Our robotics group tests path-finding software on an indoor sand field.
It needs its own four-wheeled lunar exploration test rover, which drives over sand, looks round and carries experiments.

1. Volume: two rovers a year.
2. Cost: at most 60,000 euro in parts for each rover, with no tooling bought for it.
3. Driving: at least 0.07 m/s on dry sand. It climbs a 20 degree sand slope with full payload, and stays there with the power off.
4. Rough ground: any wheel climbs an 80 mm step. All wheels stay down when two diagonally opposite ones stand 150 mm above the others. Stones 80 mm high and 230 mm wide pass between the left and right wheels.
5. Manoeuvres: it turns on the spot and drives straight sideways.
6. Sight: a stereo camera pair at least 180 mm apart and 850 mm above the ground, and our range camera (62 x 60 x 65 mm, 450 g, two M4 threads 30 mm apart underneath, each in a 6 mm locating seat 4 mm deep). They look 140 degrees to each side, 50 down and 25 up. Leave a place to clamp further small sensors, up to 2 kg in all on the head.
7. Payload: 5 kg on top of the body.
8. Running time: three hours at a mean of 160 W, below 60 V DC, charged without taking the batteries out.
9. Size: through an 800 mm door; at most 900 mm long with the wheels straight, and 1,200 mm high.
10. Mass: at most 60 kg without payload, the limit of our lift table.
11. Surroundings: fine sand and dust, indoors, up to 30 °C.
12. Stopping: one red button stops all motion while the computer keeps recording. Releasing it must not restart the motors.

**Design reasoning**

**What the sand field asks of each wheel**

1. I calculate with 50 kg plus 5 kg of payload, or 135 N on each wheel. On the 20 degree slope, with rolling resistance taken as 0.15 of the load, the rover needs 540 N x (0.342 + 0.141) = 261 N. With the centre of mass about 0.40 m up, a downhill wheel carries 38% of that: 261 x 0.38 x 0.11 m = 11 N m. An 80 mm step is worst for a rear wheel when the front ones already stand on it: touching the edge 0.106 m ahead of its axle, it carries 192 N and, lifting that alone, needs 192 N x 0.106 m = 20 N m. I therefore want 13 N m rated and 24 N m peak.

**Keeping four wheels on twisted ground**

2. A rigid frame lifts a wheel on the 150 mm twist. Six wheels would follow the ground, but a wheel with its drive and bracket weighs about 4 kg, so two more bring 50 kg to 58 kg and add two drives to the cost. I choose four wheels on two rockers, with a 560 mm wheelbase and a 440 mm track. The twist needs asin(150/560) = 15.5 degrees; the rockers have 20.
3. A differential bar under the floor holds the body at the mean of both rockers. Each rocker has a 40 mm lever, and a link with M8 rod ends joins it to the bar 118 mm from the bar's pivot. The links' opposite-handed threads level the body.
4. The end stops do not work through the links. At the stop, standing on two diagonal wheels gives 270 N x 0.337 m = 91 N m; I calculate with 90. Through a 40 mm lever that is 2.25 kN. A polyurethane pad on a lug under each tube meets the floor at a 175 mm lever and takes 510 N, or 1.3 MPa on 20 x 20 mm. Peak traction at that wheel can add 218 N x 0.216 m = 47 N m for a moment, which brings the pad to about 780 N and 2.0 MPa.
5. The rocker arms are 40 x 30 x 2 mm aluminium tubes. Wheel load and peak traction (24/0.11 = 218 N) then give 270 x 0.168 + 218 x 0.278 = 106 N m at the lug's screw holes, or about 56 MPa. Three times that at the holes' edges, 168 MPa, stays below the 240 at which 6061-T6 yields. Solid bar would only add mass.

**Hiding the drives from stones**

6. Sideways travel rules out skid steering, so every wheel steers 90 degrees each way. The steering axis passes through the wheel's middle, so traction does not twist it. Turning a loaded wheel in place needs about 193 N x 0.7 x 0.05 m = 7 N m; the joint gives 7.8 rated and 15 peak.
7. A wheel motor inboard of its bracket would stick out 62 mm and cut the 256 mm lane to 132. I put nearly the whole drive inside the drum, between the wheel's disc and the bracket's leg. The drum is 200 mm across; 24 grousers bring it to about 220, and the wheel is 140 mm wide.
8. Each wheel has a 25 W motor with an 8 to 1 head and a 100 to 1 strain wave set. At 750 rpm after the head it turns at 7.5 rpm, or 0.086 m/s. The motor's 0.03 N m brake holds 0.03 x 800 = 24 N m at the wheel; parking needs at most 540 N x 0.342 x 0.38 x 0.11 m = 8.

**One joint, eight times**

9. Wheels and steering share one crossed roller bearing (40 x 65 x 10), one seal and one retainer. Two 6008 ball bearings would be 20 mm longer. Peak traction puts 218 N x 0.27 m = 59 N m on a steering bearing. Its equivalent load is about 2.5 kN against 10.6 kN. Sharing parts also serves the cost aim.
10. The output shaft runs in one piece from wheel or bracket to the gear's flexible cup, so nothing behind the gear has lash. A flinger with a grease groove keeps sand off the seal. The shaft is stainless 420 for a hard seal track; its hardening isn't specified yet and must be.

**A body that carries its load in two plates**

11. A folded box would take mast and rocker loads in thin sheet. I use a 10 mm floor and a 10 mm top frame on four posts, closed with 2 mm sheet. The payload's four M5 screws reach the top frame. The slanted corners carry the controls and the sockets for the steering and rear drive cables; the front drive cables plug in under the floor.
12. Two 25.6 V, 12 Ah packs hold 614 Wh; three hours take 480. They lie in floor recesses, charge through a capped socket, and lift out through the top hatch.
13. About 100 W of heat leaves by two filtered fans. At their free flow of 34 m³/h the air warms about 9 K; dirty filters will raise that.
14. The stop button drops a self-holding relay. The motor contactor opens and the wheel brakes close, while the computer has its own feed. Only the reset button restarts the drives.

**Seeing over the body**

15. A single tube would stand where the pan motor hangs, so two 20 mm posts, 150 mm apart, carry the platform. The stereo cameras stand 200 mm apart with their lenses 977 mm up. With 2 kg of sensors and 0.6 kg of frame, centred about 0.1 m from the tilt axis, the head needs at most 2.6 x 9.81 x 0.1 = 2.6 N m; the servo gives 3. On the slope the same head, tilted forward, puts 2.6 N m x sin 20° = 0.9 N m on the pan drive, which gives 2.
16. A square rail under the range camera leaves 61 mm free in front for small sensors.

**Cables that must follow the joints**

17. Eighteen wall sockets let every cable that leaves the box unplug. Corner cables hang inboard of the rockers, join them under the tubes, and are tied there; only the front right steering encoder has a cable of its own from the lid. Slack is left for rocker, steering, pan and tilt travel, and must be tried over all of it. Both front drive cables plug in 115 mm ahead of the pivot, so that their loops stay short and hang about 270 mm up; a loop that hung at 100 mm would catch on 80 mm stones once the wheels sink 20 mm.

**Making two a year**

- Castings would need patterns for eight pieces a year at most, so housings, hubs and brackets are turned or milled from 6061 and anodised.
- Bearing seat and gear seat of each housing are bored at one chucking, within 0.02 mm of one axis.
- Panels and lids are laser-cut 5052, the panels bent and all painted. Tubes are sawn and drilled.
- Bought: gears, motors, bearings, seals, rod ends, packs, electronics and cameras. The wheels' gear cups are ordered with 4.5 mm holes for M4 screws.

**Assembly and service**

1. Fit posts, differential, cheeks and axle to the floor.
2. Join cap, seal, shaft and bearing aside, and put them into the housing from its nose; add the gear from the back.
3. Build the rockers with their corners and links, slide them on the axle and screw the links to the bar. Add the wheels, then level the body.
4. Fit the power parts on the floor and then the top frame, lower packs and deck through its hatch, then close panels and lids.
5. Fit mast and head. The pan motor's shaft centres the pan housing before that is screwed down.
6. Plug in the cables, set the current limits, and test the stop circuit with the wheels raised.

The main fuse and the motor fuse change from outside. A wheel comes off with six screws.

**Check against the brief**

- Cost: not costed; the parts must be priced against the 60,000 euro before release. Shared joints, stock material and no tooling serve it.
- Speed: 0.086 m/s without slip, which meets the target up to 19% slip; on sand to be tested. Slope: torque met, 11 of 13 N m; grip to be tested. Parking: brake torque met, 24 N m against 8.
- Step: torque met, 20 of 24 N m; grip to be tested. Twist: met, 191 mm at the stops.
- Stones: met; the lane is 256 mm wide. Its lowest items are the drive cables at the bracket legs, about 200 mm up, which leaves 200 - 80 = 120 mm over these stones for wheels that sink. The slack of the front drive cables must still be tried over the rockers' whole travel.
- Turning on the spot and sideways travel: met, 52 and 90 degrees of steering.
- Sight: met; 200 mm apart, 977 mm up, 160 degrees to each side, 60 down, 30 up. The 2 kg on the head are met only while the whole head's centre of mass stays within 115 mm of the tilt axis, where the servo reaches its 3 N m. The free rail cuts into the range camera's view from about 28 degrees below its axis; if the camera's field reaches lower, the rail must be shortened.
- Payload: load met, 49 N on four M5 screws in the top frame. The range camera's slack cable crosses the payload's place, which stays open until the cable is led round it.
- Running time: met by calculation, 3.8 hours at 160 W. Voltage: met, 29.2 V at most, while charging, against 60. Charging in place: met, by the capped socket.
- Size: met. Length 780 mm, height about 1,080 mm, width about 600 mm with cables and 700 mm at the worst steering angle.
- Mass: 50 kg planned, perhaps 54; to be weighed.
- Sand and 30 °C: to be tested. The fan filters need cleaning.
- Stop: met by the circuit for the wheels; to be tested. The pan drive has no brake: either its gearhead is shown to hold the 0.9 N m of the slope unpowered, or it needs one.

Still open: the bracket's arm clears the grousers by only 17 mm, so a stone can jam there; the arm needs a deflector or a wider gap. The steering gear depends on the drivers' current limits, which must be checked against the motors bought. A hard push on the body's end can put 1.6 kN in a link, where I estimate a static safety of only 1.8 in the inboard rocker bearing; its maker has yet to confirm that this is enough.

design.py (build123d, millimetres) builds the pieces and their assembly, and ends with product, the parts list, where each made piece names the folder of its shop programs. Its other words: bodies: what moves as one, the first standing still; joins: how the copies of a body hold; joints: a tree, each at 0 in the pose drawn; stops: copies that meet at the end of a range; loops: pins that close a linkage; couples: gears, screws, belts and cables; rolls: how it runs on the floor; cables: drawn only; order: each copy with the way it comes from, and how far; show: about six seconds of the product at work; along: threaded on before the wire is fixed; carries: the load of its use; yearly: how many are made in a year; spec: the ratings, loads, sizes and flows of such a product; drives: what moves each axis; tools: tool points with their payload; tolerances: datums, sizes and fits that matter, by piece. Part 1 of 5:

FILE: design.py
"""Four-wheeled lunar test rover: two rockers with a differential bar, four steered drum wheels
an eight-sided electronics box, and a two-post mast with a pan and tilt sensor head.
The mast end is the front and points to -x; the left side is -y."""
import math
from dataclasses import dataclass
from types import SimpleNamespace

from build123d import *


# ---- Standard parts
PITCH = {2.5: 0.45, 3: 0.5, 4: 0.7, 5: 0.8, 6: 1, 8: 1.25}
CLEARANCE = {2.5: 2.9, 3: 3.4, 4: 4.5, 5: 5.5, 6: 6.6, 8: 9}
COUNTERBORE = {3: 6, 4: 8, 5: 10}
CAP_HEAD = {2.5: (4.5, 2), 3: (5.5, 2.5), 4: (7, 3), 5: (8.5, 4), 8: (13, 6)}  # ISO 4762: head, key
SUNK_HEAD = 2.24  # ISO 10642: head over thread
B6004, B6002, B6805, B6804, B6901 = (20, 42, 12), (15, 32, 9), (25, 37, 7), (20, 32, 7), (12, 24, 6)  # bore, outside, width; all are sealed on both sides, and drawn as two plain rings
CROSS, CROSS_PITCH, CROSS_ROLLER = (40, 65, 10), 52, 3.8  # preloaded crossed roller bearing: bore, outside, width; its rollers' circle and size
CLIP_32, CLIP_20 = (33.7, 1.2, 3.2), (19, 1.2, 2.6)  # DIN 472, DIN 471: groove, thickness, width
CLIP_PLAY, END_PLAY = 0.1, 0.1  # of a circlip in its groove, and of a bearing pair between its shoulders
CABLE_CLIP_BORE, CABLE_CLIP_W, CABLE_CLIP_T, CABLE_CLIP_REACH = 7, 9.5, 1.2, 10
TIE_W, TIE_T, TIE_HEAD, TIED_CABLE = 4.8, 1.3, (5.6, 8, 7.9), 4
SOCKET_D, SOCKET_TAIL, SOCKET_FLANGE, PLUG_NOSE, PLUG_TOP = 12, 15, (15, 2), (9, 10), 32  # push-pull connector, M12 x 1
ELBOW_Z, ELBOW_L, ELBOW_DROOP = 14, 26, 30  # its elbow plug: the outlet's height and length, and how far it points down
STOP_PIN_D, STOP_PIN_L, STOP_SLOT = 5, 14, 6  # ISO 8734 pins end the travel of steering, pan and tilt
FIT, SLIDE, CLOSE = 0.03, 0.015, 0.01  # off every pilot and spigot; off a shaft whose bearing rings stand still (g6); off the flexspline's spigot
PRESS, PIN_PRESS, SEAL_PRESS = 0.01, 0.02, 0.2  # interference of a tight bearing ring, of a dowel pin, and of a seal's rubber case
PANEL_PLAY = 0.2  # round a fitting in its hole
EDGE = 0.5  # lead-in chamfers
UP, DOWN = (0, 0, 1), (0, 0, -1)

# ---- Main sizes
WHEELBASE, TRACK = 560, 440
PIVOT_Z, ROCKER_Y, STEER_Z = 325, 155, 248
FLOOR_Z, LID_Z = 380, 595
MAST_X, MAST_Y, PLATFORM_Z, TILT_Z = -187, 75, 820, 908
ROCKER_RANGE, STEER_RANGE, PAN_RANGE, TILT_DOWN, TILT_UP = 20, 90, 160, 60, 30

# ---- Wheel, along its drive's axis from the shaft's face
WHEEL_D, WHEEL_W, DRUM_WALL = 200, 140, 3
DISC_HUB, DISC_T, DISC_HUB_D, DISC_ROUND = 9, 6, 40, 4
RIM_L, RIM_WALL, RIM_PLAY, RIM_SCREWS = 10, 6, 0.1, 6
POCKETS, POCKET_IN, POCKET_OUT, POCKET_DEEP, POCKET_R, SPOKE_W = 6, 46, 83, 3, 3.5, 20
GROUSERS, GROUSER_FOOT, GROUSER_H, GROUSER_T = 24, 15, 10, 2
RIVET_D, RIVET_HOLE, RIVET_END = 3, 3.1, 25
DRUM_Z, DRUM_L = DISC_T - DISC_HUB, WHEEL_W - DISC_T
GROUSER_SEAT = math.sqrt(WHEEL_D ** 2 - GROUSER_FOOT ** 2) / 2  # the edges of its hollowed foot lie on the drum
AXLE_Z = GROUSER_SEAT + GROUSER_H
WHEEL_TURN = (0, 30, 15, 45)

# ---- Joint core of wheels and steering, along its axis from the shaft's face
PILOT_D, PILOT_L, OUTPUT_PCD, OUTPUT_SCREWS = 12, 8, 22, 6
FLINGER_D, FLINGER_L, FLINGER_GROOVE = 61, 5.5, (58, 2.5, 4)  # a labyrinth, packed with grease, in front of the seal
SEAL_D, SEAL_SEAT, SEAL_Z, SEAL_W, TRACK_LEAD, TRACK_R = 48, 62, 6, 7, (1, 2.1), 0.8  # DIN 3760 seal 48 x 62 x 7, the cone that leads its lip on, and its track's root
BEARING_Z, BEARING_RELIEF, BEARING_PINCH = 17, (58, 1), 0.3  # cap and retainer stay so far off their faces, so that their screws clamp the rings
BEARING_TOP = BEARING_Z + CROSS[2]
NOSE_Z, NOSE_D, NOSE_PCD, NOSE_SCREWS, NOSE_SUNK, HOUSING_Z, BLOCK_Z = 2, 84, 73, 8, 7.5, 15, 32.5  # the bearing's cap and the housing's flange
RETAINER_D, RETAINER_BORE, RETAINER_T, RETAINER_PCD, RETAINER_SCREWS, RETAINER_ROOM = 47, 27.5, 6, 33.5, 8, (49, 38)  # the room: diameter and end
NECK_D, CUP_BORE, CUP_SPIGOT, CUP_SCREWS, CLAMP_RING_T = 27, 11, 2.2, 6, 4  # the flexspline's seat on the shaft's end
BLOCK_W, SPIGOT_L, MOTOR_WEB = 56, 3, 3
MOTOR_FLAT, MOTOR_SHOULDER, WAVE_SCREW_L, WAVE_WASHER = 0.5, 1, 4, (12, 1)
MOTOR_SOCKET, MOTOR_SOCKET_PROUD, MOTOR_PLUG_L = (12, 6, 5), 2.5, 8
STEERING = SimpleNamespace(  # strain wave set of size 14, its housing, and a gearmotor of gearhead, motor and encoder
    spline_d=50, spline_w=6, spline_pcd=44, spline_screws=6, cup_d=35.5, cup_l=18.5, boss_d=23, boss_t=3, cup_pcd=17, cup_screw=3, cup_thread=5.8, wave_hub=14.6, wave_l=10, set_z=8,
    cup_z=47.5, cup_room=38, block_w=BLOCK_W, block_d=70, top=79, pitch=42, thread=13,
    motor_z=82, motor_room=23, head_room=26, pilot=12, motor_pcd=17, motor_screw=2.5, motor_thread=4, shaft=6, stages=((22, 28), (22, 49), (19, 6)))
DRIVE = SimpleNamespace(  # size 17, and a short gearmotor of gearhead, flat motor, brake and encoder; all between the wheel's disc and the bracket's leg
    spline_d=60, spline_w=6.5, spline_pcd=54, spline_screws=12, cup_d=43.2, cup_l=21.4, boss_d=27.2, boss_t=3.6, cup_pcd=19, cup_screw=4, cup_thread=9.5, wave_hub=18.8, wave_l=11.1, set_z=8.8,
    cup_z=37, cup_room=45, block_w=66, block_d=82, top=72.5, pitch=50, thread=16,
    motor_z=76.5, motor_room=50, head_room=34, pilot=20, motor_pcd=26, motor_screw=3, motor_thread=6, shaft=8, stages=((36, 24), (36, 18), (26, 14), (19, 6)))
RING_D, RING_BORE, RING_W, RING_SEAT, READER_GAP, READER_Z = 32, 25, 6, 29, 0.4, 42
READER_D, READER_L, READER_FLANGE, READER_PITCH, READER_FLAT = 10, 24, (28, 12, 3), 19, BLOCK_W / 2
STEER_STOP_R, STEER_STOP_ARC, STEER_STOP_PROUD, STEER_STOP_DEEP = 41, 94, 5, 4

# ---- Wheel bracket
DRIVE_Y = WHEEL_W / 2 - DISC_HUB  # shaft's face from the steering axis
LEG_Z, LEG_T, LEG_WAIST, CORNER_R = 137, 16, (46, 58), 7
LEG_POCKET_W, LEG_POCKET_Y, LEG_POCKET_DEEP = 36, (56, 106), 8
LEG_SLOT_W, LEG_SLOT_Y = 16, (70, 103)  # the drive cable and its plug pass here
ARM_T, ARM_REBATE, LEG_SCREW_PITCH = 12, 2, 19
ARM_L, LEG_TOP = LEG_Z + LEG_T - DRIVE_Y, STEER_Z - AXLE_Z - ARM_T + ARM_REBATE
MOUNT_PILOT, MOUNT_TOP, MOUNT_SOCKET_Z = 54, 39, 122  # the socket stands on top of the motor's mount, inside the drum
MOUNT_SEAL_D, MOUNT_CORD, MOUNT_GROOVE = 60, 2, (2.7, 1.55)  # O-ring 58 x 2

# ---- Rockers
TUBE_W, TUBE_H, TUBE_WALL, TUBE_R, TUBE_START, TUBE_PLAY = 40, 30, 2, 1, 42, 0.6
TUBE_L = WHEELBASE / 2 + BLOCK_W / 2 - TUBE_START
CORE_W, CORE_H = TUBE_W - 2 * TUBE_WALL - TUBE_PLAY, TUBE_H - 2 * TUBE_WALL - TUBE_PLAY
CORE_RISE, CORE_LEAD = TUBE_PLAY / 2, 1.5  # the screws draw tenon and plug against the tube's top wall, whatever its bore
NODE_T, NODE_RISE, NODE_REACH, NODE_PITCH = 10, 11, TRACK / 2 - ROCKER_Y, (32, 20)
ROCKER_HUB_D, ROCKER_HUB_IN, ROCKER_HUB_OUT, ROCKER_HUB_BLEND = 76, -24, 23, 8.5
ROCKER_TENON_L, ROCKER_TENON_SCREWS, ROCKER_TENON_PITCH = 50, (10, 42), 24
BEARING_SPAN, THROAT_D, COLLAR_D = 30, 38, 25
SPACER_L, SPACER_COLLAR, OUTER_SPACER_BORE = BEARING_SPAN - B6004[2], (36.6, 3), 37
ROCKER_SEAT = (BEARING_SPAN + B6004[2]) / 2  # outer face of each bearing from the tubes' middle
LEVER_L, LEVER_R, LEVER_T = 40, 11, 22
CAP_D, CAP_H, CAP_WALL, CAP_BORE, CAP_PCD = 64, 17, 3, 37, 54
END_WASHER_T, END_WASHER_SOCKET, END_WASHER_COLLAR, AXLE_PROUD = 14, 3.5, 3, 2
CHEEK_Y, CHEEK_T, CHEEK_L, CHEEK_LOW, CHEEK_BOSS, CHEEK_KNEE = 95, 12, 410, 10, 24, 100
CHEEK_SCREWS = (-168, -95, 0, 95, 190)
CHEEK_WINDOWS = [[(end * 86, 36), (end * 28, 36), (end * 28, -8)][::end] for end in (-1, 1)]
AXLE_END = ROCKER_Y + ROCKER_SEAT + AXLE_PROUD  # it centres the end washer and stays 1.5 off the socket's floor, so that the end screw clamps the rings
BUFFER_W, BUFFER_H, BUFFER_Y = 20, 12, 111  # a pad on a lug under each tube meets the floor at the end of the rocker's travel
LUG_W, LUG_T, LUG_L, LUG_SLOPE_L, LUG_PITCH, LUG_PLATE_T = 25, 15, 76, 34, 24, 6
LUG_X = (FLOOR_Z - PIVOT_Z - BUFFER_H + TUBE_H / 2 * math.cos(math.radians(ROCKER_RANGE))) / math.sin(math.radians(ROCKER_RANGE)) + LUG_W / 2  # there the pad lies flat on the floor

# ---- Differential under the floor
BAR_X, BAR_Z, LINK_Y = 140, PIVOT_Z + LEVER_L, 118
BAR_W, BAR_T, BAR_BOSS, BAR_LIP, BAR_LIP_D = 24, 24, 46, 2, 28
EYE_D, EYE_W, BALL_D, BALL_W, SHANK_D, SHANK_L, SHANK_THREAD, SHANK_AF = 22, 9, 15.9, 12, 12.5, 36, 16, 14  # M8 rod end
BALL_SPACER_NOSE, BALL_SPACER_FOOT, BALL_SPACER_PILOT, BALL_SPACER_BORE = (10.5, 1), (22, 3), (12, 4), 8.1  # diameter and length
BALL_SPACER_L = ROCKER_Y + ROCKER_HUB_IN - LINK_Y - BALL_W / 2
BAR_L = 2 * (LINK_Y - BALL_W / 2 - BALL_SPACER_L)
LINK_D, LINK_ENGAGED, LINK_THREAD, LINK_RELIEF, LINK_RELIEF_D = 10, 12, 20, 3, 6.4
LINK_L = BAR_X - 2 * (SHANK_L - LINK_ENGAGED)
NOTCH_W, NOTCH_LOW = 62, 24
POST_FLANGE, POST_COLLAR, POST_PILOT, POST_SHORT, POST_WASHER_T = 26, 19, 5, 1, 3

# ---- Electronics box
BOX_L, BOX_W, BOX_CORNER = 500, 250, 65
PLATE_T, PANEL_T, LID_T, BEND_R, FRAME_R = 10, 2, 2, 2, 5
FLOOR_TOP, FRAME_Z, PANEL_H = FLOOR_Z + PLATE_T, LID_Z - LID_T - PLATE_T, LID_Z - LID_T - FLOOR_Z
LIP_L, WING_GAP, LID_SEAM, SEAM_GAP = 14, 5, -160, 0.4
FRAME_W, FRAME_WEB, FRAME_WINDOW, WINDOW_R = 16, -150, (-204, 56, 90), 8
POST_W, POST_X, SIDE_SCREW_Z = 15, 160, (410, 565)
POST_Y = BOX_W / 2 - PANEL_T - POST_W / 2
WING_SCREW, LID_SCREW_X, LID_SCREW_Y = 20, (-135, 0), 35
PAYLOAD_X = (40, 140)  # four M5 points in the top frame take the payload; until then their screws hold the lid
STOP_Z, LAMP_Z, LAMP_ALONG, WING_SOCKET_Z, REAR_SOCKET_Z, WING_SOCKET_ALONG = 523, 500, 18, 420, 442, 14
SWITCH_Z, RESET_Z, CHARGE_Z, CHARGE_ALONG = 545, 475, 445, -20
FUSE_Z, FUSE_Y, FUSE_D, FUSE_L, FUSE_TAB, FUSE_TAB_PITCH = 465, 25, 12.5, 36, (6.3, 0.8, 7), 7
STOP_BUTTON_D, LAMP_D, SWITCH_D = 16, 10, 12
FAN_W, FAN_T, FAN_PITCH, FAN_BORE, FAN_HUB, FAN_HOLE, FILTER_T, FAN_Z = 60, 15, 50, 57, 31, 4.3, 4, 550
FLOOR_SOCKET_X, FLOOR_SOCKET_Y = (-115, -48), 109
LID_SOCKETS = [(x, y) for x in (-218, -194) for y in (-33, -11, 11, 33)]
RADIO, RADIO_AT, RADIO_PITCH, RADIO_PORT = (130, 80, 40), (-65, 20), 100, 16
RADIO_LID_SCREWS, RADIO_BOSS = (112, 62), (9, 8, 20)  # the boss: diameter, length, height over the lid
WHIP_AT, WHIP_H, WHIP_D, WHIP_THREAD, WHIP_HOLE = (3, -66), 144, 9, 6.35, 6.5  # SMA bulkhead, 1/4-36

# ---- Inside the box
PACK, PACK_X, PACK_R, PACK_RECESS, PACK_PLAY = (130, 152, 105), (-83, 57), 8, 2, 0.5
PACK_TOP = FLOOR_TOP - PACK_RECESS + PACK[2]
STRAP_W, STRAP_GAP, STRAP_SCREW_Y, STRAP_END = 30, 2, 92, 100
PAD_L, PAD_T, PAD_FITTED = 140, 5, 3.5
DECK_Z, DECK_T, DECK_X, DECK_W, DECK_CORNER, DECK_EAR, DECK_POST_D = 505, 3, (-146, 195), 200, 36, (20, 210), 10  # it lifts out through the hatch
DECK_POSTS = [(x, side * y) for x, y in ((DECK_X[0] + DECK_EAR[0] / 2, DECK_W / 2), (170, 58)) for side in (-1, 1)]
EAR_T, EAR_L = 3, 9
COMPUTER, COMPUTER_AT, COMPUTER_FINS, FIN_H, FIN_T, FIN_PITCH = (130, 100, 55), (-66, -44), 11, 29, 2, 6.5
CONTROLLER, CONTROLLER_AT, HEAD_CONTROLLER_AT = (76, 50, 28), (160, 0), (-212, 0)
DRIVER, DRIVER_AT = (58, 22, 48), [(x, y) for y in (-58, 58) for x in (22, 49, 76, 103)]
IMU, IMU_AT = (36, 28, 16), (40, 0)
CONVERTER, CONVERTER_AT = (48, 28, 22), [(160, -79), (160, 79)]
CONTACTOR, CONTACTOR_AT = (38, 36, 50), (198, -18)
CHARGE_GUARD, CHARGE_GUARD_AT = (30, 18, 22), (196, 30)
MINUS_BAR, MINUS_BAR_AT = (50, 16, 20), (160, 0)
BOARD, BOARD_AT, BOARD_INSET, STANDOFF_L = (130, 80, 1.6), (-74, 55), 5, 10
TERMINALS = {"supply": ((0, 1), -42), "converters": ((0, 1), -20), "contactor": ((0, 1), 20), "fans": ((0, 1), 42), "stop": ((1, 0), 15), "reset": ((1, 0), 0),
             "motion controller": ((1, 0), -15), "lamp": ((-1, 0), 10), "head controller": ((-1, 0), -10)}  # the edge that each faces, and its place along that edge
TERMINAL_H, SUPPLY_H, SUPPLY_PITCH = 4, 7, 7.5  # height of the mouths; the supply's terminal is a larger one, for up to 6 mm2 and 41 A

# ---- Mast and head
MAST_D, MAST_WALL, MAST_SOCKET = 20, 2.5, 4
CLAMP_X, CLAMP_W, CLAMP_H, CLAMP_R, CLAMP_SLIT, CLAMP_SCREW_X, CLAMP_FIXING = (-24, 22), 30, 16, 2, 1.5, -17, (16, 9)
PLATFORM, SUN_SENSOR, SUN_SENSOR_AT, SUN_SENSOR_PITCH = (80, 400, 10), (36, 36, 25), (20, -130), 20
CABLE_CLIP_X, COUPLING_LEAN, COUPLING_L = (-24, 30), 33, 40  # on the platform's right and left end
MAST_L = PLATFORM_Z - PLATFORM[2] - FLOOR_TOP + MAST_SOCKET
PAN_D, PAN_H, PAN_RECESS, PAN_PCD, PAN_WAIST, PAN_SHOULDER, PAN_LOW = 60, 38, 2, 50, 29, (33, 2), 4
PAN_STOP_R, PAN_STOP_ARC, PAN_STOP_DEEP = 24.5, 163, 4.5
PAN_GEAR_W, PAN_GEAR_L, PAN_MOTOR_D, PAN_MOTOR_L, PAN_PILOT, PAN_PITCH, PAN_SHAFT, PAN_SHAFT_TOP = 32, 22, 22, 42, 20, 25, 9, 22
KEY_W, KEY_L, KEY_Z, KEY_SUNK, KEYWAY = 3, 12, 6, 1.8, 5.9  # DIN 6885
PAN_SET_Z, PAN_SET_L, PAN_PLUG_L = 18, 6, 8
TABLE_Z, TABLE_T, TABLE_COLLAR, TABLE_PILOT, TABLE_PILOT_L, TABLE_PITCH = 40, 8, 28, 20, 2, 34
SPINDLE_LOW, SPINDLE_WAIST, SPINDLE_RELIEF = 0.5, 23, 14
TILT_W, TILT_T, TILT_R, TILT_LOW = 62, 52, 12, TILT_Z - PLATFORM_Z - TABLE_Z - TABLE_T
SERVO_D, SERVO_L, SERVO_FLANGE, SERVO_FLANGE_T, SERVO_PITCH, SERVO_OUTPUT, SERVO_PCD, SERVO_CABLE = 48, 42, 58, 4, 44, 32, 22, (0, -8)
SERVO_PLUG_D, SERVO_PLUG_L = 10, 24  # screw-locked M8 x 1 connector
YOKE_Y, YOKE_T, YOKE_H, YOKE_PITCH, IDLER_COLLAR, IDLER_SUNK = 33, 6, 47, 32, 15, 2
TILT_STOP_R, TILT_STOP_OVER, TILT_PIN_L, TILT_PIN_IN = 18, 2, 20, 8
STEREO_BAR, BASELINE = (50, 250, 8), 200
CAMERA, CAMERA_X, CAMERA_PITCH, LENS_D, LENS_L = (25, 29, 29), -6, 20, 16, 12
DOWEL_D, DOWEL_L, DOWEL_PROUD, DOWEL_PITCH = 3, 8, 3, 16  # ISO 2338, under each stereo camera
RISER_W, RISER_PITCH = 24, 30
SLEEVE_D, SLEEVE_WALL, SLEEVE_HOLE, SLEEVE_SEAT, SLEEVE_PROUD = 6, 0.8, 6.05, 4, 3  # two sleeves line up bar, riser, rail and range camera
RAIL_W, RAIL_WALL, RAIL_X, RAIL_TIE_X = 20, 2, (-102, 123), 110
RANGER, RANGER_X, RANGER_PLUG_Z, RANGER_PLUG = (62, 60, 65), -10, (20, 52), (9, 20)  # the lower plug takes the cable, the upper blanks a spare socket
DOME_D, DOME_H, DOME_X, DOME_PITCH, SHELF_Y, SHELF_TOP, SHELF_SCREW, SHELF_END, SHELF_T = 50, 25, 97, 30, -31, -8, (-14, 10), 125, 3


# ======== Holes and sections that many pieces share
@dataclass
class Holes:
    """Like holes: their mouths, the way into the metal, and their sizes."""
    at: list
    way: tuple
    d: float
    depth: float
    kind: str = "drilled"  # or tapped, reamed, bored
    through: bool = False
    thread: float = 0  # tapped length
    pitch: float = 0
    counterbore: tuple = None  # diameter, depth
    sink: float = 0  # diameter of the 90 degree mouth


def tapped(at, way, m, length, through=False, pitch=None):
    pitch = pitch or PITCH[m]
    return Holes(at, way, m, length if through else length + 3 * pitch, "tapped", through, length, pitch)


def cleared(at, way, m, thick, head=0, sunk=False):
    return Holes(at, way, CLEARANCE[m], thick, through=True, counterbore=(COUNTERBORE[m], head) if head else None, sink=SUNK_HEAD * m * sunk)


def drilled(at, way, d, thick):
    return Holes(at, way, d, thick, through=True)


def reamed(at, way, d, depth, through=False, lead=0.3):
    return Holes(at, way, d, depth, "reamed", through, sink=d + 2 * lead)


def seat(at, way, d, depth, through=False, lead=EDGE):
    return Holes(at, way, d, depth, "bored", through, sink=d + 2 * lead if lead else 0)


def on_circle(pcd, count, z, start=0):
    turns = [math.radians(start + 360 * k / count) for k in range(count)]
    return [(pcd / 2 * math.cos(a), pcd / 2 * math.sin(a), z) for a in turns]


def on_square(across_x, across_y, z, x=0, y=0):
    return [(x + i * across_x / 2, y + j * across_y / 2, z) for i in (-1, 1) for j in (-1, 1)]


def level(points, z):
    return [(p[0], p[1], z) for p in points]


def half_section(points):
    """A face for revolving about z, from (radius, z) corners."""
    return Face(Wire.make_polygon([(r, 0, z) for r, z in points]))


def stepped(steps, bore=False, edge=EDGE):
    """The (radius, z) corners of a run of (diameter, from, to) steps, with a chamfer on every proud corner."""
    way, corners = -1 if bore else 1, []
    for k, (d, low, high) in enumerate(steps):
        for z, neighbour, along in ((low, k - 1, 1), (high, k + 1, -1)):
            proud = not 0 <= neighbour < len(steps) or way * (d - steps[neighbour][0]) > 2 * edge
            corners += [(d / 2 - way * edge, z), (d / 2, z + along * edge)][::along] if proud and edge else [(d / 2, z)]
    return corners


def turned(outside, inside=(), edge=EDGE):
    skin = stepped(outside, edge=edge)
    core = stepped(inside, True, edge) if inside else [(0, skin[0][1]), (0, skin[-1][1])]
    return half_section(skin + core[::-1])


def drill(*sets):
    """Cuts sets of holes into the part that is being built. Threads are plain, at their major diameter."""
    for holes in sets:
        r, lift = holes.d / 2, 0.5
        core = r - holes.pitch / 2
        mouth = max(holes.sink / 2, holes.counterbore[0] / 2 if holes.counterbore else r)
        corners = [(0, lift), (mouth, lift)]
        if holes.counterbore:
            corners += [(mouth, -holes.counterbore[1]), (r, -holes.counterbore[1])]
        elif holes.sink:
            corners += [(mouth, 0), (r, r - mouth)]
        if holes.through or holes.kind == "bored":
            corners += [(r, -holes.depth - lift * holes.through), (0, -holes.depth - lift * holes.through)]
        else:
            corners += [(r, -holes.thread), (core, -holes.thread)] if holes.thread else []
            corners += [(core, -holes.depth), (0, -holes.depth - core * math.tan(math.radians(20)))]
        with Locations(*[Plane(p, z_dir=-Vector(holes.way)).location for p in holes.at]):
            add(Solid.revolve(half_section(corners), 360, Axis.Z), mode=Mode.SUBTRACT)


def groove(outer, inner, low, high):
    """Cuts a square groove about z."""
    revolve(half_section([(inner / 2, low), (outer / 2, low), (outer / 2, high), (inner / 2, high)]), Axis.Z, mode=Mode.SUBTRACT)


def folded(corners, thick, radius=BEND_R):
    """The section of a bent sheet, from the sharp corners of its middle line."""
    with BuildSketch() as strip:
        with BuildLine():
            FilletPolyline(*corners, radius=radius + thick / 2)
        trace(line_width=thick)
    return strip.sketch.clean()


def stop_slot(r, start, end):
    """The way of a stop pin, between two angles."""
    with BuildSketch() as way:
        SlotArc(CenterArc((0, 0), r, start, end - start), STOP_SLOT)
    return way.sketch


def sleeve(outside, bore, length, edge=0.3):
    with BuildPart() as part:
        revolve(turned([(outside, 0, length)], [(bore, 0, length)], edge), Axis.Z)
    return part.part


ON = (Align.CENTER, Align.CENTER, Align.MIN)
UNDER = (Align.CENTER, Align.CENTER, Align.MAX)

# ======== Wheel
DISC_FACE = -DISC_HUB
RIM_D = WHEEL_D - 2 * DRUM_WALL - RIM_PLAY
GROUSER_TURNS = [360 / GROUSERS * k for k in range(GROUSERS)]
RIM_TURNS = [360 / RIM_SCREWS * k + 180 / GROUSERS for k in range(RIM_SCREWS)]  # between two grousers
RIVET_Z = (RIVET_END, DRUM_L - RIVET_END)


def radial(turn, r, z):
    """A mouth on a round skin, and the way in."""
    c, s = math.cos(math.radians(turn)), math.sin(math.radians(turn))
    return [(r * c, r * s, height) for height in z], (-c, -s, 0)


DRUM_HOLES = [drilled(*radial(a, WHEEL_D / 2, RIVET_Z), RIVET_HOLE, DRUM_WALL) for a in GROUSER_TURNS]
DRUM_HOLES += [cleared(*radial(a, WHEEL_D / 2, [RIM_L / 2]), 3, DRUM_WALL) for a in RIM_TURNS]


def make_wheel_drum():
    with BuildPart() as drum:
        with BuildSketch():
            Circle(WHEEL_D / 2)
            Circle(WHEEL_D / 2 - DRUM_WALL, mode=Mode.SUBTRACT)
        extrude(amount=DRUM_L)
        with Locations(*[Plane(p, z_dir=h.way).location for h in DRUM_HOLES[:GROUSERS] for p in h.at]):
            Cylinder(RIVET_HOLE / 2, 4 * DRUM_WALL, mode=Mode.SUBTRACT)
        drill(*DRUM_HOLES[GROUSERS:])
    return drum.part


DISC_HOLES = [cleared(on_circle(OUTPUT_PCD, OUTPUT_SCREWS, DISC_FACE), UP, 4, DISC_HUB, head=4)]
DISC_RIM_HOLES = [tapped(*radial(a, RIM_D / 2, [DRUM_Z + RIM_L / 2]), 3, RIM_WALL, True) for a in RIM_TURNS]


def disc_pocket():
    """One of the six shallow fields between the spokes."""
    half = math.radians(180 / POCKETS)
    apex, reach = SPOKE_W / 2 / math.sin(half), WHEEL_D
    with BuildSketch() as pocket:
        Polygon((apex, 0), (apex + reach * math.cos(half), -reach * math.sin(half)), (apex + reach * math.cos(half), reach * math.sin(half)), align=None)
        Circle(POCKET_OUT, mode=Mode.INTERSECT)
        Rectangle(2 * POCKET_IN, WHEEL_D, mode=Mode.SUBTRACT)
        fillet(pocket.vertices(), POCKET_R)
    return pocket.sketch


def make_wheel_disc():
    rim_top, rim_in = DRUM_Z + RIM_L, RIM_D / 2 - RIM_WALL
    with BuildPart() as disc:
        revolve(half_section([(PILOT_D / 2, DISC_FACE), (WHEEL_D / 2, DISC_FACE), (WHEEL_D / 2, DRUM_Z), (RIM_D / 2, DRUM_Z), (RIM_D / 2, rim_top - EDGE),
                              (RIM_D / 2 - EDGE, rim_top), (rim_in, rim_top), (rim_in, DRUM_Z), (DISC_HUB_D / 2, DRUM_Z), (DISC_HUB_D / 2, 0),
                              (PILOT_D / 2 + EDGE, 0), (PILOT_D / 2, -EDGE)]), Axis.Z)
        fillet(disc.edges().group_by(Axis.Z)[0].sort_by(SortBy.RADIUS)[-1], DISC_ROUND)
        with BuildSketch(Plane.XY.offset(DISC_FACE)):
            with PolarLocations(0, POCKETS):
                add(disc_pocket())
        extrude(amount=POCKET_DEEP, mode=Mode.SUBTRACT)
        drill(*DISC_HOLES, *DISC_RIM_HOLES)
    return disc.part


GROUSER_HOLES = [drilled([(GROUSER_T, GROUSER_FOOT / 2, z) for z in RIVET_Z], (-1, 0, 0), RIVET_HOLE, GROUSER_T)]
GROUSER_GRIP = GROUSER_SEAT + GROUSER_T - WHEEL_D / 2  # the foot's thickness under the rivets


def make_grouser():
    with BuildPart() as grouser:
        with BuildSketch():
            Rectangle(GROUSER_H, GROUSER_T, align=Align.MIN)
            Rectangle(GROUSER_T, GROUSER_FOOT, align=Align.MIN)  # the riveted foot
            with Locations((-GROUSER_SEAT, GROUSER_FOOT / 2)):
                Circle(WHEEL_D / 2, mode=Mode.SUBTRACT)  # hollowed to lie on the drum
        extrude(amount=DRUM_L)
        drill(*GROUSER_HOLES)
    return grouser.part


# ======== Joint core
SEAT_END, RING_Z = BEARING_TOP - BEARING_PINCH, READER_Z - RING_W / 2
TRACK_END = BEARING_Z - TRACK_LEAD[1]
SHAFT_FACE_HOLES = tapped(on_circle(OUTPUT_PCD, OUTPUT_SCREWS, 0), UP, 4, 8.2)
RETAINER_THREADS = tapped(on_circle(RETAINER_PCD, RETAINER_SCREWS, SEAT_END), DOWN, 3, 6.6)


def shaft_skin(core):
    """Pilot, flinger, seal's track with its cone, bearing's seat, neck, and the spigot that centres the flexspline. A steering shaft has a seat for its encoder ring too."""
    neck = [(NECK_D, SEAT_END, RING_Z), (RING_BORE, RING_Z, core.cup_z)] if core is STEERING else [(NECK_D, SEAT_END, core.cup_z)]
    return [*stepped([(PILOT_D - FIT, -PILOT_L, 0), (FLINGER_D, 0, FLINGER_L)]),
            (SEAL_D / 2, FLINGER_L), (SEAL_D / 2, TRACK_END), (SEAL_D / 2 - TRACK_LEAD[0], BEARING_Z), (CROSS[0] / 2, BEARING_Z),
            *stepped([(CROSS[0], BEARING_Z, SEAT_END), *neck, (CUP_BORE - CLOSE, core.cup_z, core.cup_z + CUP_SPIGOT)], edge=0.3)[2:]]


def cup_threads(core):
    return tapped(on_circle(core.cup_pcd, CUP_SCREWS, core.cup_z), DOWN, core.cup_screw, core.cup_thread)


def output_shaft(core):
    """One piece from the wheel or the bracket to the flexspline, so that nothing has lash behind the gear."""
    skin = shaft_skin(core)
    with BuildPart() as shaft:
        revolve(half_section([(0, skin[0][1]), *skin, (0, skin[-1][1])]), Axis.Z)
        fillet([edge for edge in shaft.edges().filter_by(GeomType.CIRCLE) if math.isclose(edge.radius, SEAL_D / 2) and math.isclose(edge.arc_center.Z, FLINGER_L)], TRACK_R)
        groove(SEAL_SEAT, *FLINGER_GROOVE)
        drill(SHAFT_FACE_HOLES, RETAINER_THREADS, cup_threads(core))
    return shaft.part


def make_output_shaft():
    return output_shaft(STEERING)


def make_drive_output_shaft():
    return output_shaft(DRIVE)


RETAINER_HOLES = cleared(on_circle(RETAINER_PCD, RETAINER_SCREWS, RETAINER_T), DOWN, 3, RETAINER_T)


def make_bearing_retainer():
    """It clamps the inner ring against the shaft's shoulder."""
    with BuildPart() as retainer:
        add(sleeve(RETAINER_D, RETAINER_BORE, RETAINER_T))
        drill(RETAINER_HOLES)
    return retainer.part


def clamp_ring_holes(core):
    return cleared(on_circle(core.cup_pcd, CUP_SCREWS, CLAMP_RING_T), DOWN, core.cup_screw, CLAMP_RING_T)


def clamp_ring(core):
    """It spreads the screws' load over the flexspline's boss."""
    with BuildPart() as ring:
        Cylinder(core.boss_d / 2, CLAMP_RING_T, align=ON)
        Hole(CUP_BORE / 2)
        drill(clamp_ring_holes(core))
    return ring.part


def make_clamp_ring():
    return clamp_ring(STEERING)


def make_drive_clamp_ring():
    return clamp_ring(DRIVE)


NOSE_TOP = HOUSING_Z - BEARING_PINCH
NOSE_STEPS = [(NOSE_D, NOSE_Z, NOSE_TOP), (CROSS[1] - FIT, NOSE_TOP, BEARING_Z)]
NOSE_BORE = [(SEAL_SEAT, NOSE_Z, SEAL_Z + SEAL_W), (BEARING_RELIEF[0], SEAL_Z + SEAL_W, BEARING_Z)]
NOSE_HOLES = cleared(on_circle(NOSE_PCD, NOSE_SCREWS, NOSE_Z, 180 / NOSE_SCREWS), UP, 3, NOSE_TOP - NOSE_Z, head=NOSE_SUNK)  # the heads lie deeper than the stop pin reaches
NOSE_THREADS = tapped(level(NOSE_HOLES.at, HOUSING_Z), UP, 3, 7.5)
STEER_STOP_ANGLES = (270 - STEER_STOP_ARC, 270 + STEER_STOP_ARC)
STEER_STOP_TOP = NOSE_Z + STEER_STOP_DEEP


def make_drive_bearing_cap():
    """It holds the seal, and clamps the two halves of the outer ring together against the housing's shoulder."""
    with BuildPart() as cap:
        revolve(turned(NOSE_STEPS, NOSE_BORE), Axis.Z)
        drill(NOSE_HOLES)
    return cap.part


def make_bearing_cap():
    with BuildPart() as cap:
        add(make_drive_bearing_cap())
        extrude(stop_slot(STEER_STOP_R, *STEER_STOP_ANGLES), STEER_STOP_TOP, dir=UP, mode=Mode.SUBTRACT)  # open below and outward, so that sand falls out
    return cap.part


def spline_z(core):
    return core.cup_z + core.cup_l


def housing_steps(core):
    return [(NOSE_D, HOUSING_Z, BLOCK_Z), (core.block_d, BLOCK_Z, core.top)]


def housing_bore(core):
    relief = BEARING_TOP + BEARING_RELIEF[1]
    return [(CROSS[1], HOUSING_Z, BEARING_TOP), (BEARING_RELIEF[0], BEARING_TOP, relief), (RETAINER_ROOM[0], relief, RETAINER_ROOM[1]),
            (core.cup_room, RETAINER_ROOM[1], spline_z(core)), (core.spline_d, spline_z(core), core.top)]


def housing_holes(core):
    return [tapped(on_circle(core.spline_pcd, core.spline_screws, spline_z(core)), DOWN, 3, 7), tapped(on_square(core.pitch, core.pitch, core.top), DOWN, 5, core.thread)]


def reader_holes(side, z):
    """The seat of a read head, in the flat on one side of its ring, and the two screws that clock it."""
    way = (0, -side, 0)
    return [reamed([(0, side * READER_FLAT, z)], way, READER_D, 11, True), tapped([(k * READER_PITCH / 2, side * READER_FLAT, z) for k in (-1, 1)], way, 3, 6.5)]


def joint_housing(core):
    with BuildPart() as housing:
        revolve(turned(housing_steps(core), housing_bore(core)), Axis.Z)
        with Locations((0, 0, BLOCK_Z)):
            with PolarLocations(core.block_w, 4):
                Box(core.block_w, NOSE_D, core.top, align=ON, mode=Mode.SUBTRACT)  # four flats
        drill(NOSE_THREADS, *housing_holes(core))
    return housing.part


def make_drive_housing():
    return joint_housing(DRIVE)


READER_HOLES = reader_holes(1, READER_Z)


def make_steering_housing():
    with BuildPart() as housing:
        add(joint_housing(STEERING))
        drill(*READER_HOLES)
    return housing.part


def motor_seat(core):
    """The recess for the screw heads, the pilot hole and the screw holes that a gearmotor's carrier has."""
    low, web = core.top - SPIGOT_L, core.motor_z - MOTOR_WEB
    return [seat([(0, 0, low)], UP, core.head_room, web - low, lead=0), seat([(0, 0, web)], UP, core.pilot, MOTOR_WEB, True, lead=0),
            cleared(on_circle(core.motor_pcd, 3, web, 90), UP, core.motor_screw, MOTOR_WEB)]


MOUNT_END = LEG_Z + SPIGOT_L
MOUNT_STEPS = [(DRIVE.spline_d - FIT, DRIVE.top - SPIGOT_L, DRIVE.top), (DRIVE.block_d, DRIVE.top, LEG_Z), (MOUNT_PILOT - FIT, LEG_Z, MOUNT_END)]
MOUNT_ROOM = seat([(0, 0, MOUNT_END)], DOWN, DRIVE.motor_room, MOUNT_END - DRIVE.motor_z)
MOUNT_HOLES = cleared(on_square(DRIVE.pitch, DRIVE.pitch, DRIVE.top), UP, 5, LEG_Z - DRIVE.top)
MOUNT_SOCKET = tapped([(0, MOUNT_TOP, MOUNT_SOCKET_Z)], (0, -1, 0), SOCKET_D, SOCKET_TAIL, True, pitch=1)


def make_motor_mount():
    """It holds the whole gearmotor, with its plug; the bracket's leg shuts it, on an O-ring."""
    with BuildPart() as mount:
        revolve(turned(MOUNT_STEPS, edge=0.3), Axis.Z)
        with Locations((0, MOUNT_TOP, 0)):
            Box(DRIVE.block_w, MOUNT_TOP + DRIVE.block_w / 2, MOUNT_END, align=(Align.CENTER, Align.MAX, Align.MIN), mode=Mode.INTERSECT)
        drill(*motor_seat(DRIVE), MOUNT_ROOM, MOUNT_HOLES, MOUNT_SOCKET)
    return mount.part


# ======== Wheel bracket
LEG_BACK = LEG_Z + LEG_T
LEG_SEAT = seat([(0, 0, LEG_Z)], UP, MOUNT_PILOT, SPIGOT_L + 1, lead=0.3)
LEG_GROOVE = (MOUNT_SEAL_D + MOUNT_GROOVE[0], MOUNT_SEAL_D - MOUNT_GROOVE[0], LEG_Z, LEG_Z + MOUNT_GROOVE[1])
LEG_HOLES = cleared(on_square(DRIVE.pitch, DRIVE.pitch, LEG_BACK), DOWN, 5, LEG_T, head=5)
LEG_TOP_HOLES = tapped([(k * LEG_SCREW_PITCH, LEG_TOP, LEG_Z + LEG_T / 2) for k in (-1, 0, 1)], (0, -1, 0), 5, 12)


def make_bracket_leg():
    foot, top = DRIVE.block_w / 2, BLOCK_W / 2
    flank = [(foot, -foot), (foot, LEG_WAIST[0]), (top, LEG_WAIST[1]), (top, LEG_TOP)]
    with BuildPart() as leg:
        with BuildSketch(Plane.XY.offset(LEG_Z)) as outline:
            Polygon(*flank, *[(-x, y) for x, y in flank[::-1]], align=None)
            fillet(outline.vertices().filter_by_position(Axis.Y, -BLOCK_W, LEG_TOP - 1), CORNER_R)
        extrude(amount=LEG_T)
        with BuildSketch(Plane.XY.offset(LEG_BACK)):
            with Locations((0, sum(LEG_POCKET_Y) / 2)):
                RectangleRounded(LEG_POCKET_W, LEG_POCKET_Y[1] - LEG_POCKET_Y[0], CORNER_R)
        extrude(amount=-LEG_POCKET_DEEP, mode=Mode.SUBTRACT)
        with BuildSketch(Plane.XY.offset(LEG_Z)):
            with Locations((0, sum(LEG_SLOT_Y) / 2)):
                RectangleRounded(LEG_SLOT_W, LEG_SLOT_Y[1] - LEG_SLOT_Y[0], CORNER_R)
        extrude(amount=LEG_T, mode=Mode.SUBTRACT)
        groove(*LEG_GROOVE)
        drill(LEG_SEAT, LEG_HOLES, LEG_TOP_HOLES)
    return leg.part


ARM_PILOT = seat([(0, 0, 0)], DOWN, PILOT_D, ARM_T, True)
ARM_SHAFT_HOLES = cleared(on_circle(OUTPUT_PCD, OUTPUT_SCREWS, -ARM_T), UP, 4, ARM_T, head=ARM_T - 5)
ARM_LEG_HOLES = cleared([(k * LEG_SCREW_PITCH, LEG_T / 2 - ARM_L, 0) for k in (-1, 0, 1)], DOWN, 5, ARM_T - ARM_REBATE)
ARM_PIN_HOLE = reamed([(0, -STEER_STOP_R, 0)], DOWN, STOP_PIN_D - PIN_PRESS, STOP_PIN_L - STEER_STOP_PROUD + 1)


def make_bracket_arm():
    with BuildPart() as arm:
        with BuildSketch():
            Circle(BLOCK_W / 2)
            Rectangle(BLOCK_W, ARM_L, align=(Align.CENTER, Align.MAX))
        extrude(amount=-ARM_T)
        with Locations((0, LEG_T / 2 - ARM_L, -ARM_T)):
            Box(BLOCK_W, LEG_T, ARM_REBATE, align=ON, mode=Mode.SUBTRACT)
        drill(ARM_PILOT, ARM_SHAFT_HOLES, ARM_LEG_HOLES, ARM_PIN_HOLE)
    return arm.part


# ======== Rockers
NODE_FOOT = PIVOT_Z + TUBE_H / 2 - STEER_Z
NODE_LOW = NODE_FOOT + NODE_RISE
NODE_TOP = NODE_LOW + NODE_T
NODE_ROOM = seat([(0, 0, NODE_TOP)], DOWN, STEERING.motor_room, NODE_TOP - STEERING.motor_z)
NODE_HOLES = [cleared(on_square(STEERING.pitch, STEERING.pitch, NODE_TOP), DOWN, 5, NODE_TOP - STEERING.top), cleared(on_square(*NODE_PITCH, NODE_TOP, y=-NODE_REACH), DOWN, 5, NODE_TOP - NODE_FOOT)]


def make_rocker_node():
    length = BLOCK_W / 2 + NODE_REACH + TUBE_W / 2
    with BuildPart() as node:
        with BuildSketch(Plane.XY.offset(NODE_LOW)) as outline:
            with Locations((0, BLOCK_W / 2)):
                Rectangle(BLOCK_W, length, align=(Align.CENTER, Align.MAX))
            fillet(outline.vertices().group_by(Axis.Y)[-1], CORNER_R)
        extrude(amount=NODE_T)
        with Locations((0, -NODE_REACH, NODE_FOOT)):
            Box(BLOCK_W, TUBE_W, NODE_RISE, align=ON)  # foot on the tube
        with BuildSketch(Plane.XY.offset(STEERING.top)):  # boss on the steering housing
            Circle(STEERING.block_d / 2)
            Rectangle(BLOCK_W, BLOCK_W, mode=Mode.INTERSECT)
        extrude(amount=NODE_LOW - STEERING.top)
        revolve(turned([(STEERING.spline_d - FIT, STEERING.top - SPIGOT_L, STEERING.top + 1)], edge=0.3), Axis.Z)  # spigot in the steering housing
        drill(*motor_seat(STEERING), NODE_ROOM, *NODE_HOLES)
    return node.part


PLUG_HOLES = tapped(on_square(*NODE_PITCH, CORE_H / 2), DOWN, 5, 14)


def make_rocker_plug():
    with BuildPart() as plug:
        Box(BLOCK_W, CORE_W, CORE_H)
        fillet(plug.edges().filter_by(Axis.Z), 2 * CORE_LEAD)
        chamfer([edge for face in plug.faces().filter_by(Plane.XY) for edge in face.edges()], CORE_LEAD)
        drill(PLUG_HOLES)
    return plug.part


TENON_SCREWS = [(x, side * ROCKER_TENON_PITCH / 2) for x in ROCKER_TENON_SCREWS for side in (-1, 1)]  # from the tube's inner end
TUBE_HOLES = [cleared(on_square(*NODE_PITCH, TUBE_H / 2, x=TUBE_L - BLOCK_W / 2), DOWN, 5, TUBE_WALL), cleared(level(TENON_SCREWS, TUBE_H / 2), DOWN, 5, TUBE_WALL),
              cleared([(LUG_X - TUBE_START, side * LUG_PITCH / 2, TUBE_H / 2) for side in (-1, 1)], DOWN, 5, TUBE_H)]


def make_rocker_tube():
    with BuildPart() as tube:
        with BuildSketch(Plane.YZ):
            RectangleRounded(TUBE_W, TUBE_H, TUBE_R)
            Rectangle(TUBE_W - 2 * TUBE_WALL, TUBE_H - 2 * TUBE_WALL, mode=Mode.SUBTRACT)
        extrude(amount=TUBE_L)
        drill(*TUBE_HOLES)
    return tube.part


# A stop lug is drawn from its outer end, with z inward and its upper face on y = 0.
LUG_DROP = LUG_W * math.tan(math.radians(ROCKER_RANGE))
LUG_SCREWS = [(TUBE_W + side * LUG_PITCH) / 2 for side in (-1, 1)]
LUG_HOLES = tapped([(0, 0, z) for z in LUG_SCREWS], (0, -1, 0), 5, LUG_T, True)
LUG_PLATE_HOLES = cleared([(0, LUG_PLATE_T, z) for z in LUG_SCREWS], (0, -1, 0), 5, LUG_PLATE_T)


def lug_slope(hand):
    """The high and the low edge of the pad's seat; hand: the way along x that leads away from the pivot."""
    return [(-hand * LUG_W / 2, 0), (hand * LUG_W / 2, -LUG_DROP)]


def make_stop_lug():
    """It takes the rocker's load at its stop straight into the floor, past the links and the differential."""
    with BuildPart() as lug:
        Box(LUG_W, LUG_T, LUG_L, align=(Align.CENTER, Align.MAX, Align.MIN))
        with BuildSketch(Plane.XY.offset(LUG_L)):
            Polygon(*lug_slope(1), (LUG_W / 2, 0), align=None)
        extrude(amount=-LUG_SLOPE_L, mode=Mode.SUBTRACT)
        drill(LUG_HOLES)
    return lug.part


def make_mirrored_stop_lug():
    with BuildPart() as lug:
        add(make_stop_lug())
        mirror(about=Plane.YZ, mode=Mode.REPLACE)
    return lug.part


def make_lug_plate():
    """It leads the screws' force into the tube's side walls."""
    with BuildPart() as plate:
        Box(LUG_W, LUG_PLATE_T, TUBE_W, align=(Align.CENTER, Align.MIN, Align.MIN))
        drill(LUG_PLATE_HOLES)
    return plate.part


SPACER_BORE, SPACER_NECK = B6004[0] + 0.1, (SPACER_L - SPACER_COLLAR[1]) / 2

SPACER_STEPS = [(COLLAR_D, 0, SPACER_NECK), (SPACER_COLLAR[0], SPACER_NECK, SPACER_L - SPACER_NECK), (COLLAR_D, SPACER_L - SPACER_NECK, SPACER_L)]


def make_inner_spacer():
    """Its collar keeps it on the axis, in the outer spacer, until the axle arrives."""
    with BuildPart() as spacer:
        revolve(turned(SPACER_STEPS, [(SPACER_BORE, 0, SPACER_L)]), Axis.Z)
    return spacer.part


OUTER_SPACER_D, OUTER_SPACER_L = B6004[1] - 0.1, SPACER_L - END_PLAY


def make_outer_spacer():
    """Always shorter than the inner one, so that the end screw never clamps through the balls."""
    return sleeve(OUTER_SPACER_D, OUTER_SPACER_BORE, OUTER_SPACER_L)


ROCKER_HUB_SEAT = seat([(0, 0, ROCKER_HUB_OUT)], DOWN, B6004[1], ROCKER_HUB_OUT + ROCKER_SEAT)
ROCKER_HUB_LIP = seat([(0, 0, -ROCKER_SEAT)], DOWN, THROAT_D, -ROCKER_SEAT - ROCKER_HUB_IN, True, lead=0)
ROCKER_CAP_HOLES = tapped(on_circle(CAP_PCD, 4, ROCKER_HUB_OUT, 45), DOWN, 3, 7)
ROCKER_TENON_HOLES = tapped([(end * (TUBE_START + x), CORE_RISE + CORE_H / 2, z) for end in (-1, 1) for x, z in TENON_SCREWS], (0, -1, 0), 5, 11.5)
LEVER_HOLES = [tapped([(0, LEVER_L, ROCKER_HUB_IN)], UP, 8, LEVER_T, True), reamed([(0, LEVER_L, ROCKER_HUB_IN)], UP, BALL_SPACER_PILOT[0], BALL_SPACER_PILOT[1] + 1)]


def make_rocker_hub():
    r, lean = ROCKER_HUB_D / 2, math.asin((ROCKER_HUB_D / 2 - LEVER_R) / LEVER_L)
    flank = [(r * math.cos(lean), r * math.sin(lean)), (LEVER_R * math.cos(lean), LEVER_L + LEVER_R * math.sin(lean))]
    with BuildPart() as hub:
        with BuildSketch(Plane.XY.offset(ROCKER_HUB_IN)) as outline:
            Circle(r)
            with Locations((0, CORE_RISE)):
                Rectangle(2 * (TUBE_START + ROCKER_TENON_L), CORE_H)
            fillet([v for v in outline.vertices() if abs(v.X) < r and abs(abs(v.Y - CORE_RISE) - CORE_H / 2) < 0.01], ROCKER_HUB_BLEND)
        extrude(amount=ROCKER_HUB_OUT - ROCKER_HUB_IN)
        with Locations(*[(side * (TUBE_START + ROCKER_TENON_L / 2), 0, face * CORE_W) for side in (-1, 1) for face in (-1, 1)]):
            Box(ROCKER_TENON_L, TUBE_H, CORE_W, mode=Mode.SUBTRACT)  # tenons for the tubes
        chamfer([edge for tip in (0, -1) for edge in hub.faces().sort_by(Axis.X)[tip].edges()], CORE_LEAD)
        with BuildSketch(Plane.XY.offset(ROCKER_HUB_IN)):  # lever of the differential link
            Polygon(*flank, *[(-x, y) for x, y in flank[::-1]], align=None)
            with Locations((0, LEVER_L)):
                Circle(LEVER_R)
        extrude(amount=LEVER_T)
        drill(ROCKER_HUB_SEAT, ROCKER_HUB_LIP, ROCKER_CAP_HOLES, ROCKER_TENON_HOLES, *LEVER_HOLES)
    return hub.part


CAP_TOP, ROCKER_RING_Z = ROCKER_HUB_OUT + CAP_H, ROCKER_SEAT + END_WASHER_T - RING_W - 0.5
CAP_LOW = ROCKER_SEAT + END_PLAY
CAP_STEPS = [(B6004[1] - FIT, CAP_LOW, ROCKER_HUB_OUT), (CAP_D, ROCKER_HUB_OUT, CAP_TOP)]
CAP_ROOM = seat([(0, 0, CAP_LOW)], UP, CAP_BORE, CAP_TOP - CAP_WALL - CAP_LOW, lead=0)
CAP_HOLES = cleared(on_circle(CAP_PCD, 4, CAP_TOP, 45), DOWN, 3, CAP_H, head=7)
CAP_READER_HOLES = reader_holes(-1, ROCKER_RING_Z + RING_W / 2)


def make_rocker_cap():
    with BuildPart() as cap:
        revolve(turned(CAP_STEPS), Axis.Z)
        with Locations((0, -READER_FLAT - CAP_D / 2, 0)):
            Box(CAP_D, CAP_D, CAP_TOP, align=ON, mode=Mode.SUBTRACT)  # seat of the read head
        drill(CAP_ROOM, CAP_HOLES, *CAP_READER_HOLES)
    return cap.part


AXLE_SHOULDER, AXLE_SPACER_L = CHEEK_Y - CHEEK_T, ROCKER_Y - ROCKER_SEAT - CHEEK_Y
AXLE_STEPS = [(B6004[0] - SLIDE, -AXLE_END, -AXLE_SHOULDER), (COLLAR_D, -AXLE_SHOULDER, AXLE_SHOULDER), (B6004[0] - SLIDE, AXLE_SHOULDER, AXLE_END)]
AXLE_HOLES = [tapped([(0, 0, end * AXLE_END)], (0, 0, -end), 8, 16) for end in (1, -1)]


def make_rocker_axle():
    with BuildPart() as axle:
        revolve(turned(AXLE_STEPS), Axis.Z)
        drill(*AXLE_HOLES)
    return axle.part


def make_axle_spacer():
    return sleeve(COLLAR_D, SPACER_BORE, AXLE_SPACER_L)


END_WASHER_SEAT = ROCKER_RING_Z - ROCKER_SEAT  # the encoder ring rests here
END_WASHER_STEPS = [(COLLAR_D, 0, END_WASHER_SEAT - END_WASHER_COLLAR), (RING_SEAT, END_WASHER_SEAT - END_WASHER_COLLAR, END_WASHER_SEAT), (RING_BORE, END_WASHER_SEAT, END_WASHER_T)]
END_WASHER_HOLES = [cleared([(0, 0, END_WASHER_T)], DOWN, 8, END_WASHER_T, sunk=True), seat([(0, 0, 0)], UP, B6004[0], END_WASHER_SOCKET, lead=0.3)]


def make_end_washer():
    with BuildPart() as washer:
        revolve(turned(END_WASHER_STEPS, edge=0.3), Axis.Z)
        drill(*END_WASHER_HOLES)
    return washer.part


CHEEK_TOP = FLOOR_Z - PIVOT_Z
CHEEK_SEAT = seat([(0, 0, CHEEK_T)], DOWN, B6004[0], CHEEK_T, True)
CHEEK_HOLES = tapped([(x, CHEEK_TOP, CHEEK_T / 2) for x in CHEEK_SCREWS], (0, -1, 0), 5, 12)


def make_chassis_cheek():
    half = CHEEK_L / 2
    with BuildPart() as cheek:
        with BuildSketch() as outline:
            Polygon((-half, CHEEK_TOP), (-half, CHEEK_LOW), (-CHEEK_KNEE, CHEEK_LOW), (-CHEEK_BOSS, -CHEEK_BOSS), (CHEEK_BOSS, -CHEEK_BOSS),
                    (CHEEK_KNEE, CHEEK_LOW), (half, CHEEK_LOW), (half, CHEEK_TOP), align=None)
            with Locations((BAR_X, NOTCH_LOW)):
                Rectangle(NOTCH_W, CHEEK_TOP, align=(Align.CENTER, Align.MIN), mode=Mode.SUBTRACT)  # the bar swings here
            fillet(outline.vertices().filter_by_position(Axis.Y, -CHEEK_TOP, CHEEK_TOP - 1), CORNER_R)
        extrude(amount=CHEEK_T)
        with BuildSketch() as windows:
            for corners in CHEEK_WINDOWS:
                Polygon(*corners, align=None)
            fillet(windows.vertices(), CORNER_R)
        extrude(amount=CHEEK_T, dir=UP, mode=Mode.SUBTRACT)
        drill(CHEEK_SEAT, CHEEK_HOLES)
    return cheek.part


# ======== Differential
BAR_SEAT_Z = BAR_T / 2 - BAR_LIP  # the bar hangs on its bearings by this lip
BAR_CLIP_Z = BAR_SEAT_Z - 2 * B6002[2]
BAR_SEAT = seat([(0, 0, -BAR_T / 2)], UP, B6002[1], BAR_T - BAR_LIP)
BAR_LIP_HOLE = seat([(0, 0, BAR_SEAT_Z)], UP, BAR_LIP_D, BAR_LIP, True, lead=0)
BAR_GROOVE = (BAR_CLIP_Z - CLIP_32[1] - CLIP_PLAY, BAR_CLIP_Z)
BAR_EDGE_HOLES = [holes for end in (-1, 1) for holes in (tapped([(0, end * BAR_L / 2, 0)], (0, -end, 0), 8, 23),
                                                         reamed([(0, end * BAR_L / 2, 0)], (0, -end, 0), BALL_SPACER_PILOT[0], BALL_SPACER_PILOT[1] + 1))]


def make_differential_bar():
    with BuildPart() as bar:
        with BuildSketch(Plane.XY.offset(-BAR_T / 2)) as outline:
            Rectangle(BAR_W, BAR_L)
            Circle(BAR_BOSS / 2)
            fillet([v for v in outline.vertices() if abs(v.Y) < BAR_BOSS and abs(abs(v.X) - BAR_W / 2) < 0.01], BAR_BOSS)
        extrude(amount=BAR_T)
        drill(BAR_SEAT, BAR_LIP_HOLE, *BAR_EDGE_HOLES)
        groove(CLIP_32[0], BAR_LIP_D, *BAR_GROOVE)
    return bar.part


POST_TOP = FLOOR_Z - BAR_Z
POST_STEPS = [(B6002[0] - SLIDE, BAR_CLIP_Z + POST_SHORT, BAR_SEAT_Z), (POST_COLLAR, BAR_SEAT_Z, BAR_SEAT_Z + 1), (POST_FLANGE, BAR_SEAT_Z + 1, POST_TOP), (B6002[0] - FIT, POST_TOP, POST_TOP + POST_PILOT)]
POST_BORE = [(8.4, POST_STEPS[0][1], POST_STEPS[-1][2])]


def make_differential_post():
    with BuildPart() as post:
        revolve(turned(POST_STEPS, POST_BORE, 0.3), Axis.Z)
    return post.part


def make_post_washer():
    return sleeve(POST_COLLAR, POST_BORE[0][0], POST_WASHER_T)


LINK_STEPS = [(8, 0, LINK_THREAD + LINK_RELIEF), (LINK_D, LINK_THREAD + LINK_RELIEF, LINK_L - LINK_THREAD - LINK_RELIEF), (8, LINK_L - LINK_THREAD - LINK_RELIEF, LINK_L)]
LINK_RELIEFS = [(LINK_THREAD, LINK_THREAD + LINK_RELIEF), (LINK_L - LINK_THREAD - LINK_RELIEF, LINK_L - LINK_THREAD)]
LINK_TOMMY = drilled([(LINK_D / 2, 0, LINK_L / 2)], (-1, 0, 0), 3, LINK_D)


def make_link_rod():
    with BuildPart() as rod:
        revolve(turned(LINK_STEPS, edge=0.8), Axis.Z)  # M8, right-hand at z = 0 and left-hand at the far end
        for relief in LINK_RELIEFS:
            groove(LINK_D, LINK_RELIEF_D, *relief)
        drill(LINK_TOMMY)
    return rod.part


BALL_SPACER_END, BALL_SPACER_PILOT_R = BALL_SPACER_L + BALL_SPACER_PILOT[1], (BALL_SPACER_PILOT[0] - FIT) / 2
BALL_SPACER_SKIN = [(BALL_SPACER_NOSE[0] / 2, 0), (BALL_SPACER_NOSE[0] / 2, BALL_SPACER_NOSE[1]), (BALL_SPACER_FOOT[0] / 2, BALL_SPACER_L - BALL_SPACER_FOOT[1]), (BALL_SPACER_FOOT[0] / 2, BALL_SPACER_L),
                    (BALL_SPACER_PILOT_R, BALL_SPACER_L), (BALL_SPACER_PILOT_R, BALL_SPACER_END - EDGE), (BALL_SPACER_PILOT_R - EDGE, BALL_SPACER_END)]


def make_ball_spacer():
    """Its nose clears the tilting eye; its pilot takes the shear of the link's force, 1.6 kN at most, and its wide foot the moment."""
    with BuildPart() as cone:
        revolve(half_section([*BALL_SPACER_SKIN, (BALL_SPACER_BORE / 2, BALL_SPACER_END), (BALL_SPACER_BORE / 2, 0)]), Axis.Z)
    return cone.part
